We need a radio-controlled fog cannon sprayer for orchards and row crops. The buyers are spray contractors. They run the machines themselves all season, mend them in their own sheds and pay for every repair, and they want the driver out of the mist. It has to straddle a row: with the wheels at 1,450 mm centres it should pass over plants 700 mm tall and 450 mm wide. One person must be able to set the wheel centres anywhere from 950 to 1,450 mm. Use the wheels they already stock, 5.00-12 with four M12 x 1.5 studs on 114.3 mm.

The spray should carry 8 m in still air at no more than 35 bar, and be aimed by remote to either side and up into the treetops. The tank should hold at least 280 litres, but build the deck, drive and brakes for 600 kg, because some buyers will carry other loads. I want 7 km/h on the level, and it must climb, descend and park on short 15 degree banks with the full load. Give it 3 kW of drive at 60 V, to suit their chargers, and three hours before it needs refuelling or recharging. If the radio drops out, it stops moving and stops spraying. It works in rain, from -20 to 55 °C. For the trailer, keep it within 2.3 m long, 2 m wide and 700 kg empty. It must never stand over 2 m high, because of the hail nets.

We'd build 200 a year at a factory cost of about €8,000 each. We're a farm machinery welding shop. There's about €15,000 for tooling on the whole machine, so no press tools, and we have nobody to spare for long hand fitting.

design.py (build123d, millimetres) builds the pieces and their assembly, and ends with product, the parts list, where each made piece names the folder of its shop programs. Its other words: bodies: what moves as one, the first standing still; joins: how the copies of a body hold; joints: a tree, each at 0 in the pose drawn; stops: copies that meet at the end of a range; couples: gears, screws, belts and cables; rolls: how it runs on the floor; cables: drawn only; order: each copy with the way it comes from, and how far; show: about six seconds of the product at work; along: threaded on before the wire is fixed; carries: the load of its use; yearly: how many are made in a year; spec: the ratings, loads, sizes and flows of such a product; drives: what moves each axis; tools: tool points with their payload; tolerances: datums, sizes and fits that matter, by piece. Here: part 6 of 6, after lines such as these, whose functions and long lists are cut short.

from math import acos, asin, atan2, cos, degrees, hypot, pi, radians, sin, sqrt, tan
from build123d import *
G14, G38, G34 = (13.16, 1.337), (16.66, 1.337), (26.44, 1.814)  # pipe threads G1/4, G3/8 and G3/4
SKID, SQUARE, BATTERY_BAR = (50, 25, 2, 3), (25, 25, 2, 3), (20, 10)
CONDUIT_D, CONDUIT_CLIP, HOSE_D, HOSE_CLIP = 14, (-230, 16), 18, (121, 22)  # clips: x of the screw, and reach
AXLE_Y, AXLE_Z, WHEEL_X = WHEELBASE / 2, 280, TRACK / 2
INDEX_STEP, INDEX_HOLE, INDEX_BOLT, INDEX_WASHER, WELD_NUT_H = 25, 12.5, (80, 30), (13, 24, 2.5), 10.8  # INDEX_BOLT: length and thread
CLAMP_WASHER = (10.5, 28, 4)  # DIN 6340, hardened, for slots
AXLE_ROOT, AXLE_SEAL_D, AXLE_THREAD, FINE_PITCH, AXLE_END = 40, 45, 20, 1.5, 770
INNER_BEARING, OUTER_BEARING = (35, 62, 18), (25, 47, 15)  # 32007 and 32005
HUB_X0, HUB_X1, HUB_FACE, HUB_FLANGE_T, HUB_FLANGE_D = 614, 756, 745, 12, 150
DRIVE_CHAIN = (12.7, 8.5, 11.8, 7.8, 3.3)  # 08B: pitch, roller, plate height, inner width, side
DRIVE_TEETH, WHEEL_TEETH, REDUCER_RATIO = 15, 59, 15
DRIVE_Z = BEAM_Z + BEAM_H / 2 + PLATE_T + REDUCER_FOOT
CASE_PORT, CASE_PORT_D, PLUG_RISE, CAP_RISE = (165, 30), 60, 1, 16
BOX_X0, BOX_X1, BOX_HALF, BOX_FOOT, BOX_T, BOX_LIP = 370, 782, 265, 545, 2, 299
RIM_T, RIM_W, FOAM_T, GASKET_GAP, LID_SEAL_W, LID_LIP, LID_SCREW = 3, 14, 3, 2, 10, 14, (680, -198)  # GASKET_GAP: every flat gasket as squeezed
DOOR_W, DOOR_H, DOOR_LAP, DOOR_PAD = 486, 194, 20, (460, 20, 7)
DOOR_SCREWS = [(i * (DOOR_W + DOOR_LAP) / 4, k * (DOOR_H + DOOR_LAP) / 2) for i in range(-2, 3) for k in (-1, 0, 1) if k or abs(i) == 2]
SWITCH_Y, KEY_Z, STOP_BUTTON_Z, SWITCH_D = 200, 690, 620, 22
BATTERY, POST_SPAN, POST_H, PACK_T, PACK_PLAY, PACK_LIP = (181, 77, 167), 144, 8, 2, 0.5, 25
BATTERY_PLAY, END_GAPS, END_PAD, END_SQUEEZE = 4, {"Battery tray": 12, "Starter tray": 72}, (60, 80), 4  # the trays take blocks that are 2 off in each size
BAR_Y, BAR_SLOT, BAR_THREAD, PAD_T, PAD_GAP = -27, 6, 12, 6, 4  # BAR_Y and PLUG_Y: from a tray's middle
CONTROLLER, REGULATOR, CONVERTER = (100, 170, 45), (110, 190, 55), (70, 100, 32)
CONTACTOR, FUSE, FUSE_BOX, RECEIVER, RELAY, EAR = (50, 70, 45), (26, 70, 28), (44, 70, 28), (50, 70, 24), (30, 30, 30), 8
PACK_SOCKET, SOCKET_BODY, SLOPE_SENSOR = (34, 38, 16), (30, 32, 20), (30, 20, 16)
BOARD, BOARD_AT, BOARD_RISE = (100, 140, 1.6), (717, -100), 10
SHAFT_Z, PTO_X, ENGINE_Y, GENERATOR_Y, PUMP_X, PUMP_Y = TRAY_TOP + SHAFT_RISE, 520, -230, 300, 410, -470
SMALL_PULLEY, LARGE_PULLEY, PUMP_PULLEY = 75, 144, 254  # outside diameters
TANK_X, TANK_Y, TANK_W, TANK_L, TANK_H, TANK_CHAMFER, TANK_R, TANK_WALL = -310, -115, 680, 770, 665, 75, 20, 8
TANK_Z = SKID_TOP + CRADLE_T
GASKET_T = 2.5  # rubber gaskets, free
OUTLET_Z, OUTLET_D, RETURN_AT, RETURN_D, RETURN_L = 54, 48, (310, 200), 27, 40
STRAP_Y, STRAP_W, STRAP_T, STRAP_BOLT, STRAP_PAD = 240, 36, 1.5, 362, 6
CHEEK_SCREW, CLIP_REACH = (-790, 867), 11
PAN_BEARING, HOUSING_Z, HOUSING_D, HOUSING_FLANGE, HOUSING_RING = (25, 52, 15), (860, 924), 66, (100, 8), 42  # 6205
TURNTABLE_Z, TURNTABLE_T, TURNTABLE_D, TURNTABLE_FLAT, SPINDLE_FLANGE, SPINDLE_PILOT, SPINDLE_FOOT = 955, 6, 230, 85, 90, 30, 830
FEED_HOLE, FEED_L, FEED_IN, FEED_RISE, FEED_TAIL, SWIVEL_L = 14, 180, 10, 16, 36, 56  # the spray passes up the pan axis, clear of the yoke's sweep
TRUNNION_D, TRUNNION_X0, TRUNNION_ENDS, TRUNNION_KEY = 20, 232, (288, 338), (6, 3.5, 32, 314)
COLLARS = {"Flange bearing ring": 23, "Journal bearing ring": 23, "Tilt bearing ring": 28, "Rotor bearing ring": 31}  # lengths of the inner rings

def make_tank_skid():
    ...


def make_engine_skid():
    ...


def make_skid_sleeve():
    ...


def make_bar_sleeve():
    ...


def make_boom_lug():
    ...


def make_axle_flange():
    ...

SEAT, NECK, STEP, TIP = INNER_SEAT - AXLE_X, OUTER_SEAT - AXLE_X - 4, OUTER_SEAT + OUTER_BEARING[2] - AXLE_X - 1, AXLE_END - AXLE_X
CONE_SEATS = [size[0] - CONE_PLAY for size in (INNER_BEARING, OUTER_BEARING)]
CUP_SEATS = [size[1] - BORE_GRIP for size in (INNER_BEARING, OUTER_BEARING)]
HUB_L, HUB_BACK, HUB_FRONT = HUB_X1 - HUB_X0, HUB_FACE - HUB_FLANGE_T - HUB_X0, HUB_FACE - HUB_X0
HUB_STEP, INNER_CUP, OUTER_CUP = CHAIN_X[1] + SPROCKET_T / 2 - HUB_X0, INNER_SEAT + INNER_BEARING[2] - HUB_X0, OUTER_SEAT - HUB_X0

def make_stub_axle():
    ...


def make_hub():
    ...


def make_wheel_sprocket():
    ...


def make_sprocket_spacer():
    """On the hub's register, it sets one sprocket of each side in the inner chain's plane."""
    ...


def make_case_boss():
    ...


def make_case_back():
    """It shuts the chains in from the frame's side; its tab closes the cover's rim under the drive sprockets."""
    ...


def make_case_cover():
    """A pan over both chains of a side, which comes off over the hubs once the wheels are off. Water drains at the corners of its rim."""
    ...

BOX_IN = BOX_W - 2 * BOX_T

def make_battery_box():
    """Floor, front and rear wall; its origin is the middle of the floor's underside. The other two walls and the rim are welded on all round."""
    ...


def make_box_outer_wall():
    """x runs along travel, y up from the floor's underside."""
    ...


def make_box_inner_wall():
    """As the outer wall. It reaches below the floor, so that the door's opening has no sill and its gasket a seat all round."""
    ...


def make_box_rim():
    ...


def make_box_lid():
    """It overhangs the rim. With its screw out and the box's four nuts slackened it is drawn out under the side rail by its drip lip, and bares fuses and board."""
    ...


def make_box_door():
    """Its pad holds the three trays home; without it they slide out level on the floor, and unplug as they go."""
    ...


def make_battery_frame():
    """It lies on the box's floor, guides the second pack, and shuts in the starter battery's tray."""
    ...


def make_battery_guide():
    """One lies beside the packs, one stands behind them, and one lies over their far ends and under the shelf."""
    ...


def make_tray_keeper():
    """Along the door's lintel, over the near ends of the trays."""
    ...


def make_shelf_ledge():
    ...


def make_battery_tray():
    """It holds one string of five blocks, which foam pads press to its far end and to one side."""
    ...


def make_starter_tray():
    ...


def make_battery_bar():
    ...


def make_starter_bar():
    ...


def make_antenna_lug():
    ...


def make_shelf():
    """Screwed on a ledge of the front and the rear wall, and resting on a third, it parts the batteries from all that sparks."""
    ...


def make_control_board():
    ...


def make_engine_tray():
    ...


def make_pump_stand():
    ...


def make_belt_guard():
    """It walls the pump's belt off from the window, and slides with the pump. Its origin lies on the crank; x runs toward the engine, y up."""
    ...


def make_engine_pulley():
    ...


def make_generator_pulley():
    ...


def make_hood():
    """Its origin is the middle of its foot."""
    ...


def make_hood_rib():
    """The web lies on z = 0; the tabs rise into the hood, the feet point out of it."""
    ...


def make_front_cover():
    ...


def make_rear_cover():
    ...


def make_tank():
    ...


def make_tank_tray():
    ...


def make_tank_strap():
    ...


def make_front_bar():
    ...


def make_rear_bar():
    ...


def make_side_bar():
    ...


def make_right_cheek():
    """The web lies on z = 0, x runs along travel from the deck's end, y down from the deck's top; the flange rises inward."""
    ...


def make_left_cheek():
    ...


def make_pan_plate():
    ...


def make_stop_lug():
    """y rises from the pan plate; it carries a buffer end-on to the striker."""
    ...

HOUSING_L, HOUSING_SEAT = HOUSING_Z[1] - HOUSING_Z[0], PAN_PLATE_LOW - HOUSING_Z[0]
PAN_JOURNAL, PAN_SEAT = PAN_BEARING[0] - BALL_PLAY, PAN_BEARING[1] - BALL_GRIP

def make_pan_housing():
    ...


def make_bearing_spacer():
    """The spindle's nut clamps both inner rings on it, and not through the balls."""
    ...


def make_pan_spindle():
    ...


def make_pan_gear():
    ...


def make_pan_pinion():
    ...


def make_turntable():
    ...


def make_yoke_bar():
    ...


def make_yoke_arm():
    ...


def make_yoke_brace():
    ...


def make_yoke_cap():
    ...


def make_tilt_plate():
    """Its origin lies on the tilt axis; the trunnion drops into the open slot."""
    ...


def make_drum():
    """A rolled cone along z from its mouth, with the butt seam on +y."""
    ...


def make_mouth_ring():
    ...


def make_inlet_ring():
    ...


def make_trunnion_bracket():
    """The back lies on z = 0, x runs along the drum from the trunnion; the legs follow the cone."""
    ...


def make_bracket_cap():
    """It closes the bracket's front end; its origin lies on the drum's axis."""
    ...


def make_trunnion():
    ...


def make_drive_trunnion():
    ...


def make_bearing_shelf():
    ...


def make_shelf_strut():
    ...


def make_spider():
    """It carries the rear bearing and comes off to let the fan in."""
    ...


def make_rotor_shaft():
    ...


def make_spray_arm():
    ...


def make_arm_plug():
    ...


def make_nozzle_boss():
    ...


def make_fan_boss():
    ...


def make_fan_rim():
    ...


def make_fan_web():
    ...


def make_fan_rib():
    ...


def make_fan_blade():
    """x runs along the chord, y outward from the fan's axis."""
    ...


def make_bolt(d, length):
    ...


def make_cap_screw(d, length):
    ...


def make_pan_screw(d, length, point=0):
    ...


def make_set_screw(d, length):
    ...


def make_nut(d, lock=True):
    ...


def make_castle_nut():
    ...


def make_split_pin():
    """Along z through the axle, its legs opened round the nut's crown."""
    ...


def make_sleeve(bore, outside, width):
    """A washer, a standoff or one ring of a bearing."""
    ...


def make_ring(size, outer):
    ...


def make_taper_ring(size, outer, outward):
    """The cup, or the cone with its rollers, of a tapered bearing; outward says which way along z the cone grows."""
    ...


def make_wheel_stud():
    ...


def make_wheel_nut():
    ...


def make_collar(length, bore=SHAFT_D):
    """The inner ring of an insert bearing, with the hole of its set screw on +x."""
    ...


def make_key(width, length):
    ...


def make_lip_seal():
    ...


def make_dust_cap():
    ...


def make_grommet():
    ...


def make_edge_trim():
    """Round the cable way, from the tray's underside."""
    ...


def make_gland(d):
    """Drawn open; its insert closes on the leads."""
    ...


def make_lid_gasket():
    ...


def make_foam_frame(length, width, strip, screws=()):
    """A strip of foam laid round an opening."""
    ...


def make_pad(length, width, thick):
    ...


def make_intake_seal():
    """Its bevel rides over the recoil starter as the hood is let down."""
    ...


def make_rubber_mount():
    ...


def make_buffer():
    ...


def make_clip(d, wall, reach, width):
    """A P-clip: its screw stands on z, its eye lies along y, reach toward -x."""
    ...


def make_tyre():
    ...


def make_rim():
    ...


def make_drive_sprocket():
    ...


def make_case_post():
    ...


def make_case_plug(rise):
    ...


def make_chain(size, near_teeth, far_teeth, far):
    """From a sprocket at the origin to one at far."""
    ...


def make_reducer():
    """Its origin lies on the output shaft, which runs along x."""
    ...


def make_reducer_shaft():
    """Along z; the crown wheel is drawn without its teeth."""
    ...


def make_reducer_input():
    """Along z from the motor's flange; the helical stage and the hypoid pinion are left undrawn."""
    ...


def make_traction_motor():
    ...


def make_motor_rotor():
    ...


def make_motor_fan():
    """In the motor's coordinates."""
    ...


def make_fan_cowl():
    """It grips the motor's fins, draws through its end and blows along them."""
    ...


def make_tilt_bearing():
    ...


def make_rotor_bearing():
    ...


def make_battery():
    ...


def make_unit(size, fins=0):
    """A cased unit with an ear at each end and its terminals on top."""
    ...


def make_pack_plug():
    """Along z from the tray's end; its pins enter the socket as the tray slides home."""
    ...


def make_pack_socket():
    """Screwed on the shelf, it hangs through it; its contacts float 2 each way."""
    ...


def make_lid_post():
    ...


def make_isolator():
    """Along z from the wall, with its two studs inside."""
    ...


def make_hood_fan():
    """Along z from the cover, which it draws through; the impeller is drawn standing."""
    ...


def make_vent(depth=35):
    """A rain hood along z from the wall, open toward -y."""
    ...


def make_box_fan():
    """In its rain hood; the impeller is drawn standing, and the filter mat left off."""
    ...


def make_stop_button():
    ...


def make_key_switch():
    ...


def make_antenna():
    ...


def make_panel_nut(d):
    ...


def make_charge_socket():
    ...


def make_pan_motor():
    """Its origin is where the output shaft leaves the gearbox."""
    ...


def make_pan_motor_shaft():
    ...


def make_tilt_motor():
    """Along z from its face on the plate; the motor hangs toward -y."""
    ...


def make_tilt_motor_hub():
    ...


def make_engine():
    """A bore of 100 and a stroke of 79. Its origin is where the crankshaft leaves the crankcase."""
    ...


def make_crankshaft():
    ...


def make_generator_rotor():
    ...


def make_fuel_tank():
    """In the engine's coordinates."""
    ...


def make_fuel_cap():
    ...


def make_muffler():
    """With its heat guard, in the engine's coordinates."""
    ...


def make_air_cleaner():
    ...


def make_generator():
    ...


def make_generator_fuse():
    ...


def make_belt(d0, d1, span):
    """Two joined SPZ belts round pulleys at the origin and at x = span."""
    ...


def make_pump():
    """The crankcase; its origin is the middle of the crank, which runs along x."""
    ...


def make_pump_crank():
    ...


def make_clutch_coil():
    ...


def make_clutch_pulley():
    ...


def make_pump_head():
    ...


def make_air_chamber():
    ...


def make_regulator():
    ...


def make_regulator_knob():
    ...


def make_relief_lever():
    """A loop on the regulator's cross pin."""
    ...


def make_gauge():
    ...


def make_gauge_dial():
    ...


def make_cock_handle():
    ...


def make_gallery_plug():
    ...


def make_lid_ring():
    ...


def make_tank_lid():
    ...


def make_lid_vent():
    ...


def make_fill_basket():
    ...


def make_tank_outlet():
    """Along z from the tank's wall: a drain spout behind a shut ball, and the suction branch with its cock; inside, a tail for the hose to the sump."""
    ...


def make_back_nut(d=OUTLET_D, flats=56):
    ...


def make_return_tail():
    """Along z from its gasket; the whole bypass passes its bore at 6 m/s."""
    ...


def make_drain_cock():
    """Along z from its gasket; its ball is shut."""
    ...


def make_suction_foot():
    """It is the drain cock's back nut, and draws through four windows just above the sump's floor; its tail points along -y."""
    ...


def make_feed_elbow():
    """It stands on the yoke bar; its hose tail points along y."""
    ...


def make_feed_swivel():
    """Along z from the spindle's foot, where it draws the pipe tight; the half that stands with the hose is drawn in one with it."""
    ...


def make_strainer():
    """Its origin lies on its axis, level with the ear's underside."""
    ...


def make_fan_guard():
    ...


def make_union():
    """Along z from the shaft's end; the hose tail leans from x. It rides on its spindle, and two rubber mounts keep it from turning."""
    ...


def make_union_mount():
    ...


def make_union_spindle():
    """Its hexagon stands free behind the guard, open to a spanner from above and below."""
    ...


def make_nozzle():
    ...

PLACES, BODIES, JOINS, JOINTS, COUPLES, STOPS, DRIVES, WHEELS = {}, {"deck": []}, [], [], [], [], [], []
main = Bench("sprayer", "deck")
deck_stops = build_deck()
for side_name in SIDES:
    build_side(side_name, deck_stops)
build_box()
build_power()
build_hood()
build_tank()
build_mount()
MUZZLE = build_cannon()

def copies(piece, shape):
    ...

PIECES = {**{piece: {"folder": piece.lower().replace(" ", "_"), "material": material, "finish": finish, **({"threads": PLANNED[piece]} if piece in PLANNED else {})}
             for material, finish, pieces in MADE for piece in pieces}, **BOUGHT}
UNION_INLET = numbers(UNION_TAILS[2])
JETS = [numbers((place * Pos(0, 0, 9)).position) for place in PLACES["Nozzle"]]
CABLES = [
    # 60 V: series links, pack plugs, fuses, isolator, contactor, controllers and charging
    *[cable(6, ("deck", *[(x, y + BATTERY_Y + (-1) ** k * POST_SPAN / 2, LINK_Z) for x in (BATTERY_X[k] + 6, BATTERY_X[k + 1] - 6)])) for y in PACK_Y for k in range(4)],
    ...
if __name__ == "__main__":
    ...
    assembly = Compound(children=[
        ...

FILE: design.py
        *copies("Index bolt", make_bolt(12, INDEX_BOLT[0])),  # Index bolt
        *copies("Index washer", make_sleeve(*INDEX_WASHER)),  # Index washer
        *copies("Boom lug", make_boom_lug()),  # Boom lug
        *copies("Reducer", make_reducer()),  # Reducer
        *copies("Reducer input", make_reducer_input()),  # Reducer input
        *copies("Reducer shaft", make_reducer_shaft()),  # Reducer shaft
        *copies("Traction motor", make_traction_motor()),  # Traction motor
        *copies("Motor rotor", make_motor_rotor()),  # Motor rotor
        *copies("Motor fan", make_motor_fan()),  # Motor fan
        *copies("Fan cowl", make_fan_cowl()),  # Fan cowl
        *copies("Drive sprocket", make_drive_sprocket()),  # Drive sprocket
        *copies("End washer", make_sleeve(9, 32, 4)),  # End washer
        *copies("Axle flange", make_axle_flange()),  # Axle flange
        *copies("Stub axle", make_stub_axle()),  # Stub axle
        *copies("Clamp washer", make_sleeve(*CLAMP_WASHER)),  # Clamp washer
        *copies("Hub", make_hub()),  # Hub
        *copies("Inner hub cup", make_taper_ring(INNER_BEARING, True, False)),  # Inner hub cup
        *copies("Inner hub cone", make_taper_ring(INNER_BEARING, False, False)),  # Inner hub cone
        *copies("Hub seal", make_lip_seal()),  # Hub seal
        *copies("Wheel stud", make_wheel_stud()),  # Wheel stud
        *copies("Sprocket spacer", make_sprocket_spacer()),  # Sprocket spacer
        *copies("Wheel sprocket", make_wheel_sprocket()),  # Wheel sprocket
        *copies("Outer hub cup", make_taper_ring(OUTER_BEARING, True, True)),  # Outer hub cup
        *copies("Outer hub cone", make_taper_ring(OUTER_BEARING, False, True)),  # Outer hub cone
        *copies("Support washer", make_sleeve(20.2, 30, 3)),  # Support washer
        *copies("Castle nut", make_castle_nut()),  # Castle nut
        *copies("Split pin", make_split_pin()),  # Split pin
        *copies("Dust cap", make_dust_cap()),  # Dust cap
        *copies("Chain", make_chain(DRIVE_CHAIN, WHEEL_TEETH, DRIVE_TEETH, (AXLE_Y, DRIVE_Z - AXLE_Z))),  # Chain
        *copies("Case boss", make_case_boss()),  # Case boss
        *copies("Case back", make_case_back()),  # Case back
        *copies("Case post, thread lock", make_case_post()),  # Case post, thread lock
        *copies("Case cover", make_case_cover()),  # Case cover
        *copies("Shaft cap", make_case_plug(CAP_RISE)),  # Shaft cap
        *copies("Case plug", make_case_plug(PLUG_RISE)),  # Case plug
        *copies("Jam nut", make_nut(12, False)),  # Jam nut
        *copies("Jam nut M8", make_nut(8, False)),  # Jam nut M8
        *copies("Rim", make_rim()),  # Rim
        *copies("Tyre", make_tyre()),  # Tyre
        *copies("Wheel nut", make_wheel_nut()),  # Wheel nut
        *copies("Battery box", make_battery_box()),  # Battery box
        *copies("Box outer wall", make_box_outer_wall()),  # Box outer wall
        *copies("Box inner wall", make_box_inner_wall()),  # Box inner wall
        *copies("Box rim", make_box_rim()),  # Box rim
        *copies("Battery guide", make_battery_guide()),  # Battery guide
        *copies("Tray keeper", make_tray_keeper()),  # Tray keeper
        *copies("Shelf ledge", make_shelf_ledge()),  # Shelf ledge
        *copies("Battery tray", make_battery_tray()),  # Battery tray
        *copies("Starter tray", make_starter_tray()),  # Starter tray
        *copies("Battery frame", make_battery_frame()),  # Battery frame

        *copies("Stop button", make_stop_button()),  # Stop button
        *copies("Switch nut", make_panel_nut(SWITCH_D)),  # Switch nut
        *copies("Key switch", make_key_switch()),  # Key switch
        *copies("Charge socket", make_charge_socket()),  # Charge socket
        *copies("Battery", make_battery()),  # Battery
        *copies("Starter battery", make_battery()),  # Starter battery
        *copies("Battery bar", make_battery_bar()),  # Battery bar
        *copies("Starter bar", make_starter_bar()),  # Starter bar
        *copies("Battery pad", make_pad(5 * BATTERY[1], BATTERY_BAR[0], PAD_T)),  # Battery pad
        *copies("Starter pad", make_pad(BATTERY[0], BATTERY_BAR[0], PAD_T)),  # Starter pad
        *copies("Battery end pad", make_pad(*END_PAD, END_GAPS["Battery tray"] + END_SQUEEZE)),  # Battery end pad
        *copies("Starter end pad", make_pad(*END_PAD, END_GAPS["Starter tray"] + END_SQUEEZE)),  # Starter end pad
        *copies("Shelf", make_shelf()),  # Shelf
        *copies("Standoff", make_sleeve(3, 4.2, BOARD_RISE)),  # Standoff
        *copies("Control board", make_control_board()),  # Control board
        *copies("Grommet", make_grommet()),  # Grommet
        *copies("Motor controller", make_unit(CONTROLLER, 10)),  # Motor controller
        *copies("Charge regulator", make_unit(REGULATOR, 9)),  # Charge regulator
        *copies("Converter", make_unit(CONVERTER, 7)),  # Converter
        *copies("Contactor", make_unit(CONTACTOR)),  # Contactor
        *copies("Fuse holder", make_unit(FUSE)),  # Fuse holder
        *copies("Fuse box", make_unit(FUSE_BOX)),  # Fuse box
        *copies("Receiver", make_unit(RECEIVER)),  # Receiver
        *copies("Slope sensor", make_unit(SLOPE_SENSOR)),  # Slope sensor
        *copies("Ignition relay", make_unit(RELAY)),  # Ignition relay
        *copies("Starter relay", make_unit(RELAY)),  # Starter relay
        *copies("Isolator", make_isolator()),  # Isolator
        *copies("Lid post", make_lid_post()),  # Lid post
        *copies("Pack plug", make_pack_plug()),  # Pack plug
        *copies("Pack socket", make_pack_socket()),  # Pack socket
        *copies("Box fan", make_box_fan()),  # Box fan
        *copies("Box vent", make_vent()),  # Box vent
        *copies("Cable gland M20", make_gland(20)),  # Cable gland M20
        *copies("Gland nut M20", make_panel_nut(20)),  # Gland nut M20
        *copies("Cable gland M25", make_gland(25)),  # Cable gland M25
        *copies("Gland nut M25", make_panel_nut(25)),  # Gland nut M25
        *copies("Antenna", make_antenna()),  # Antenna
        *copies("Antenna lug", make_antenna_lug()),  # Antenna lug
        *copies("Box door", make_box_door()),  # Box door
        *copies("Box lid", make_box_lid()),  # Box lid
        *copies("Door seal", make_foam_frame(DOOR_W, DOOR_H, DOOR_LAP, DOOR_SCREWS)),  # Door seal
        *copies("Door pad", make_pad(*DOOR_PAD)),  # Door pad
        *copies("Lid seal", make_foam_frame(BOX_IN, 2 * (BOX_HALF - BOX_T), LID_SEAL_W)),  # Lid seal
        *copies("Lid washer", make_sleeve(8.4, 18, GASKET_GAP)),  # Lid washer
        *copies("Engine skid", make_engine_skid()),  # Engine skid
        *copies("Skid sleeve", make_skid_sleeve()),  # Skid sleeve
        *copies("Rubber mount", make_rubber_mount()),  # Rubber mount
        *copies("Pump", make_pump()),  # Pump
        *copies("Pump crank", make_pump_crank()),  # Pump crank
        *copies("Clutch coil", make_clutch_coil()),  # Clutch coil
        *copies("Clutch pulley", make_clutch_pulley()),  # Clutch pulley
        *copies("Pump stand", make_pump_stand()),  # Pump stand
        *copies("Belt guard", make_belt_guard()),  # Belt guard
        *copies("Washer M8", make_sleeve(8.4, 16, 1.6)),  # Washer M8
        *copies("Engine tray", make_engine_tray()),  # Engine tray
        *copies("Edge trim", make_edge_trim()),  # Edge trim
        *copies("Engine", make_engine()),  # Engine
        *copies("Crankshaft", make_crankshaft()),  # Crankshaft
        *copies("Fuel tank", make_fuel_tank()),  # Fuel tank
        *copies("Muffler", make_muffler()),  # Muffler
        *copies("Air cleaner", make_air_cleaner()),  # Air cleaner
        *copies("Fuel cap", make_fuel_cap()),  # Fuel cap
        *copies("Generator", make_generator()),  # Generator
        *copies("Generator rotor", make_generator_rotor()),  # Generator rotor
        *copies("Generator fuse", make_generator_fuse()),  # Generator fuse
        *copies("Engine pulley", make_engine_pulley()),  # Engine pulley
        *copies("Generator pulley", make_generator_pulley()),  # Generator pulley
        *copies("Pump belt", make_belt(SMALL_PULLEY, PUMP_PULLEY, ENGINE_Y - PUMP_Y)),  # Pump belt
        *copies("Generator belt", make_belt(LARGE_PULLEY, LARGE_PULLEY, GENERATOR_Y - ENGINE_Y)),  # Generator belt
        *copies("Hood rib", make_hood_rib()),  # Hood rib
        *copies("Front cover", make_front_cover()),  # Front cover
        *copies("Rear cover", make_rear_cover()),  # Rear cover
        *copies("Hood fan", make_hood_fan()),  # Hood fan
        *copies("Pump head", make_pump_head()),  # Pump head
        *copies("Left cock handle", make_cock_handle()),  # Left cock handle
        *copies("Right cock handle", make_cock_handle()),  # Right cock handle
        *copies("Regulator", make_regulator()),  # Regulator
        *copies("Relief lever", make_relief_lever()),  # Relief lever
        *copies("Regulator knob", make_regulator_knob()),  # Regulator knob
        *copies("Gauge", make_gauge()),  # Gauge
        *copies("Gauge dial", make_gauge_dial()),  # Gauge dial
        *copies("Air chamber", make_air_chamber()),  # Air chamber
        *copies("Gallery plug", make_gallery_plug()),  # Gallery plug
        *copies("Hood", make_hood()),  # Hood
        *copies("Intake seal", make_intake_seal()),  # Intake seal
        *copies("Tank tray", make_tank_tray()),  # Tank tray
        *copies("Tank skid", make_tank_skid()),  # Tank skid
        *copies("Tank", make_tank()),  # Tank
        *copies("Outlet gasket", make_sleeve(OUTLET_D, 66, GASKET_T)),  # Outlet gasket
        *copies("Tank outlet", make_tank_outlet()),  # Tank outlet
        *copies("Back nut", make_back_nut()),  # Back nut
        *copies("Return tail", make_return_tail()),  # Return tail
        *copies("Return gasket", make_sleeve(RETURN_D, 42, GASKET_T)),  # Return gasket
        *copies("Return nut", make_back_nut(G34[0], 36)),  # Return nut
        *copies("Drain cock", make_drain_cock()),  # Drain cock
        *copies("Suction foot", make_suction_foot()),  # Suction foot
        *copies("Lid gasket", make_lid_gasket()),  # Lid gasket
        *copies("Lid ring", make_lid_ring()),  # Lid ring
        *copies("Fill basket", make_fill_basket()),  # Fill basket
        *copies("Tank lid", make_tank_lid()),  # Tank lid
        *copies("Lid vent", make_lid_vent()),  # Lid vent
        *copies("Strap pad", make_sleeve(9, 24, STRAP_PAD)),  # Strap pad
        *copies("Tank strap", make_tank_strap()),  # Tank strap
        *copies("Strainer", make_strainer()),  # Strainer
        *copies("Front bar", make_front_bar()),  # Front bar
        *copies("Side bar", make_side_bar()),  # Side bar
        *copies("Rear bar", make_rear_bar()),  # Rear bar
        *copies("Bar sleeve", make_bar_sleeve()),  # Bar sleeve
        *copies("Right cheek", make_right_cheek()),  # Right cheek
        *copies("Left cheek", make_left_cheek()),  # Left cheek
        *copies("Pan plate", make_pan_plate()),  # Pan plate
        *copies("Stop lug", make_stop_lug()),  # Stop lug
        *copies("Pan housing", make_pan_housing()),  # Pan housing
        *copies("Bearing spacer", make_bearing_spacer()),  # Bearing spacer
        *copies("Pan bearing outer ring", make_ring(PAN_BEARING, True)),  # Pan bearing outer ring
        *copies("Pan bearing inner ring", make_ring(PAN_BEARING, False)),  # Pan bearing inner ring
        *copies("Buffer", make_buffer()),  # Buffer
        *copies("Cable clip", make_clip(8, 2, CLIP_REACH, 10)),  # Cable clip
        *copies("Hose clip", make_clip(HOSE_D, 2, HOSE_CLIP[1], 15)),  # Hose clip
        *copies("Pan motor", make_pan_motor()),  # Pan motor
        *copies("Pan motor shaft", make_pan_motor_shaft()),  # Pan motor shaft
        *copies("Pan pinion", make_pan_pinion()),  # Pan pinion
        *copies("Turntable", make_turntable()),  # Turntable
        *copies("Yoke bar", make_yoke_bar()),  # Yoke bar
        *copies("Yoke arm", make_yoke_arm()),  # Yoke arm
        *copies("Yoke brace", make_yoke_brace()),  # Yoke brace
        *copies("Yoke cap", make_yoke_cap()),  # Yoke cap
        *copies("Tilt plate", make_tilt_plate()),  # Tilt plate
        *copies("Pan spindle", make_pan_spindle()),  # Pan spindle
        *copies("Pan gear", make_pan_gear()),  # Pan gear
        *copies("Feed pipe", make_sleeve(8.8, G14[0], FEED_L)),  # Feed pipe
        *copies("Feed elbow", make_feed_elbow()),  # Feed elbow
        *copies("Feed swivel", make_feed_swivel()),  # Feed swivel
        *copies("Drum", make_drum()),  # Drum
        *copies("Mouth ring", make_mouth_ring()),  # Mouth ring
        *copies("Inlet ring", make_inlet_ring()),  # Inlet ring
        *copies("Bearing shelf", make_bearing_shelf()),  # Bearing shelf
        *copies("Shelf strut", make_shelf_strut()),  # Shelf strut
        *copies("Trunnion bracket", make_trunnion_bracket()),  # Trunnion bracket
        *copies("Bracket cap", make_bracket_cap()),  # Bracket cap
        *copies("Trunnion", make_trunnion()),  # Trunnion
        *copies("Drive trunnion", make_drive_trunnion()),  # Drive trunnion
        *copies("Fan web", make_fan_web()),  # Fan web
        *copies("Fan boss", make_fan_boss()),  # Fan boss
        *copies("Fan rim", make_fan_rim()),  # Fan rim
        *copies("Fan rib", make_fan_rib()),  # Fan rib
        *copies("Fan blade", make_fan_blade()),  # Fan blade
        *copies("Spray arm", make_spray_arm()),  # Spray arm
        *copies("Rotor shaft", make_rotor_shaft()),  # Rotor shaft
        *copies("Arm plug", make_arm_plug()),  # Arm plug
        *copies("Nozzle boss", make_nozzle_boss()),  # Nozzle boss
        *copies("Nozzle", make_nozzle()),  # Nozzle
        *copies("Rotor bearing", make_rotor_bearing()),  # Rotor bearing
        *copies("Rotor bearing ring", make_collar(COLLARS["Rotor bearing ring"])),  # Rotor bearing ring
        *copies("Spider", make_spider()),  # Spider
        *copies("Fan guard", make_fan_guard()),  # Fan guard
        *copies("Rotary union", make_union()),  # Rotary union
        *copies("Union spindle", make_union_spindle()),  # Union spindle
        *copies("Union mount", make_union_mount()),  # Union mount
        *copies("Tilt bearing", make_tilt_bearing()),  # Tilt bearing
        *copies("Tilt bearing ring", make_collar(COLLARS["Tilt bearing ring"])),  # Tilt bearing ring
        *copies("Trunnion key", make_key(TRUNNION_KEY[0], TRUNNION_KEY[2])),  # Trunnion key
        *copies("Tilt motor", make_tilt_motor()),  # Tilt motor
        *copies("Tilt motor hub", make_tilt_motor_hub()),  # Tilt motor hub
        *copies("Bolt M6x12, thread lock", make_bolt(6, 12)),  # Bolt M6x12, thread lock
        *copies("Bolt M6x16", make_bolt(6, 16)),  # Bolt M6x16
        *copies("Bolt M6x20", make_bolt(6, 20)),  # Bolt M6x20
        *copies("Bolt M6x40", make_bolt(6, 40)),  # Bolt M6x40
        *copies("Bolt M8x12, thread lock", make_bolt(8, 12)),  # Bolt M8x12, thread lock
        *copies("Bolt M8x16, thread lock", make_bolt(8, 16)),  # Bolt M8x16, thread lock
        *copies("Bolt M8x20", make_bolt(8, 20)),  # Bolt M8x20
        *copies("Bolt M8x20, thread lock", make_bolt(8, 20)),  # Bolt M8x20, thread lock
        *copies("Bolt M8x25", make_bolt(8, 25)),  # Bolt M8x25
        *copies("Bolt M8x30", make_bolt(8, 30)),  # Bolt M8x30
        *copies("Bolt M8x40", make_bolt(8, 40)),  # Bolt M8x40
        *copies("Bolt M8x50", make_bolt(8, 50)),  # Bolt M8x50
        *copies("Bolt M8x60", make_bolt(8, 60)),  # Bolt M8x60
        *copies("Bolt M8x80", make_bolt(8, 80)),  # Bolt M8x80
        *copies("Bolt M10x25, thread lock", make_bolt(10, 25)),  # Bolt M10x25, thread lock
        *copies("Bolt M10x35", make_bolt(10, 35)),  # Bolt M10x35
        *copies("Bolt M10x45", make_bolt(10, 45)),  # Bolt M10x45
        *copies("Bolt M10x45, thread lock", make_bolt(10, 45)),  # Bolt M10x45, thread lock
        *copies("Bolt M10x50", make_bolt(10, 50)),  # Bolt M10x50
        *copies("Bolt M12x25, thread lock", make_bolt(12, 25)),  # Bolt M12x25, thread lock
        *copies("Bolt M12x35", make_bolt(12, 35)),  # Bolt M12x35
        *copies("Cap screw M6x20, thread lock", make_cap_screw(6, 20)),  # Cap screw M6x20, thread lock
        *copies("Cap screw M6x50", make_cap_screw(6, 50)),  # Cap screw M6x50
        *copies("Cap screw M8x20", make_cap_screw(8, 20)),  # Cap screw M8x20
        *copies("Cap screw M8x45, thread lock", make_cap_screw(8, 45)),  # Cap screw M8x45, thread lock
        *copies("Lock nut M5", make_nut(5)),  # Lock nut M5
        *copies("Lock nut M6", make_nut(6)),  # Lock nut M6
        *copies("Lock nut M8", make_nut(8)),  # Lock nut M8
        *copies("Lock nut M10", make_nut(10)),  # Lock nut M10
        *copies("Lock nut M20x1.5", make_nut(20)),  # Lock nut M20x1.5
        *copies("Pan screw M3x6", make_pan_screw(3, 6)),  # Pan screw M3x6
        *copies("Pan screw M5x12", make_pan_screw(5, 12)),  # Pan screw M5x12
        *copies("Pan screw M5x12, thread lock", make_pan_screw(5, 12)),  # Pan screw M5x12, thread lock
        *copies("Set screw M5x5, thread lock", make_set_screw(5, 5)),  # Set screw M5x5, thread lock
        *copies("Set screw M5x6, thread lock", make_set_screw(5, 6)),  # Set screw M5x6, thread lock
        *copies("Set screw M5x8, thread lock", make_set_screw(5, 8)),  # Set screw M5x8, thread lock
        *copies("Set screw M6x8, thread lock", make_set_screw(6, 8)),  # Set screw M6x8, thread lock
        *copies("Set screw M6x12, thread lock", make_set_screw(6, 12)),  # Set screw M6x12, thread lock
        *copies("Tapping screw 3.9x16", make_pan_screw(3.9, 16, 3.1)),  # Tapping screw 3.9x16
        *copies("Tapping screw 4.8x9.5", make_pan_screw(4.8, 9.5, 3.8)),  # Tapping screw 4.8x9.5
        *copies("Tapping screw 4.8x13", make_pan_screw(4.8, 13, 3.8)),  # Tapping screw 4.8x13
        *copies("Tapping screw 4.8x16", make_pan_screw(4.8, 16, 3.8)),  # Tapping screw 4.8x16
    ])

product = {
    "name": "Radio-controlled orchard fog cannon sprayer robot",
    "yearly": 200,
    "pieces": PIECES,
    "bodies": BODIES,
    "joins": JOINS,
    "joints": sorted(JOINTS, key=lambda j: ("track" not in j["name"], "height" not in j["name"])),
    "stops": STOPS,
    "couples": COUPLES,
    "drives": DRIVES,
    "rolls": {"along": [0, -1, 0], "wheels": WHEELS},
    "tools": [{"on": "Spray arm-1", "at": MUZZLE, "payload_kg": 0},
              {"on": "Tank tray-1", "at": [TANK_X, TANK_Y, TANK_Z], "payload_kg": 600}],
    # 60 V rail: two packs of five 12 V 20 Ah batteries, a drawer plug and an 80 A fuse each, and one isolator (200 A) ahead of all else. The generator (70 V, 114 A;
    #   fuse 125 A on its terminal) feeds the rail through the regulator and 25 mm2 leads; the regulator lets 12 A into the batteries; so does the socket (10 A, fuse 15 A).
    #   The contactor (200 A) feeds both motor controllers (an 80 A fuse each); each drives one traction motor (25 A, 75 A peak), reads its Hall encoder and lifts its
    #   spring brake through one conduit. The key's second pole (fuse 2 A) enables the converter and feeds the board's input for the packs' voltage.
    # 12 V rail: converter (20 A; inlet fuse 10 A) and starter battery (drawer plug, fuse 25 A), which alone feeds the starter; the starter relay (70 A, fuse 40 A) switches
    #   +12 V to the solenoid. Behind the key, two thermostat fans (0.5 A each) carry the box's 300 W away at a rise of 13 K, and purge the batteries' room. The control board
    #   (fuse 15 A) is fed through the key switch; its outputs for pan, tilt, clutch, ignition and starter relay are fed through the stop button too, and drop at once.
    #   The motors then slow the machine, before a timed relay drops the contactor, which lets
    #   the brakes close. The ignition relay's common lies on the 12 V minus, as the engine's block does: its rest contact earths the magneto, and its working contact takes
    #   the minus of the hood fan (6.7 A), whose plus comes straight from its fuse (10 A). With the key off nothing draws.
    # Control board: two reversing relays (10 A) and a potentiometer input each for pan and tilt; switched outputs for clutch (4 A), contactor and the coils of ignition
    #   and starter relay; throttle and reverse to each controller; 5 V (0.5 A) for itself, the slope sensor and the receiver, whose loss of signal stops travel and spray, as flat packs do.
    #   On slopes over 8 degrees it asks the controllers for 3 km/h at most. Stop button and receiver hold in the timed relay on the board. When either lets go, the board
    #   lowers the speed it asks for by 0.5 m/s each second on such slopes, and by 1 m/s elsewhere; each controller closes its brake at standstill, or at once if its
    #   wheels don't follow, and after 2.5 s the relay drops the contactor.
    "cables": CABLES,
    "order": main.steps,
    "show": [
        {"move": {"roll": 600, "engine": 1080, "rotor": 720, "pan": 55, "tilt": 20}, "seconds": 2},
        {"move": {"roll": 1200, "engine": 2160, "rotor": 1800, "pan": -70, "tilt": 45}, "seconds": 2.5},
        {"move": {"roll": 1500, "engine": 3240, "rotor": 2520, "pan": 0, "tilt": 0}, "seconds": 1.5},
        {"move": {"right track": -200, "left track": -200}, "seconds": 1.5},
    ],
    "carries": [{"on": ["Tank tray-1"], "newtons": 6000}],
    "tolerances": {
        "Hub": {"general": "ISO 2768-mK", "datums": [[HUB_FLANGE_D / 2 - 5, 0, HUB_FRONT], [CUP_SEATS[1] / 2, 0, OUTER_CUP + 7]],
                "features": [{"at": [d / 2, 0, z], "size": "H7", "position": 0.05, "ra": 1.6} for d, z in zip(CUP_SEATS, (INNER_CUP - 9, OUTER_CUP + 7))]},
        "Stub axle": {"general": "ISO 2768-mK", "datums": [[AXLE_SEAL_D / 2 - 3, 0, SEAT], [CONE_SEATS[0] / 2, 0, SEAT + 9]],
                      "features": [{"at": [d / 2, 0, z], "size": "h6", "ra": 0.8} for d, z in zip(CONE_SEATS, (SEAT + 9, STEP - 7))]},
        "Pan housing": {"general": "ISO 2768-mK", "datums": [[HOUSING_RING, 0, HOUSING_SEAT], [PAN_SEAT / 2, 0, 7]],
                        "features": [{"at": [PAN_SEAT / 2, 0, z], "size": "JS7", "position": 0.04, "ra": 1.6} for z in (7, HOUSING_L - 7)]},
        "Pan spindle": {"general": "ISO 2768-mK", "features": [{"at": [PAN_JOURNAL / 2, 0, sum(HOUSING_Z) / 2 - SPINDLE_FOOT], "size": "h6", "ra": 1.6}]},
    },
    "spec": {"grams": 550000, "volts": 60, "watts": 3000, "run_hours": 3, "use": "vehicle, outdoor, wet", "celsius": [-20, 55],
             "loads": [{"in": "Spray arm-1", "bar": 35}],
             "flows": [{"of": "water", "bar": 35, "in": UNION_INLET, "out": jet, "bore": 2} for jet in JETS]},
}
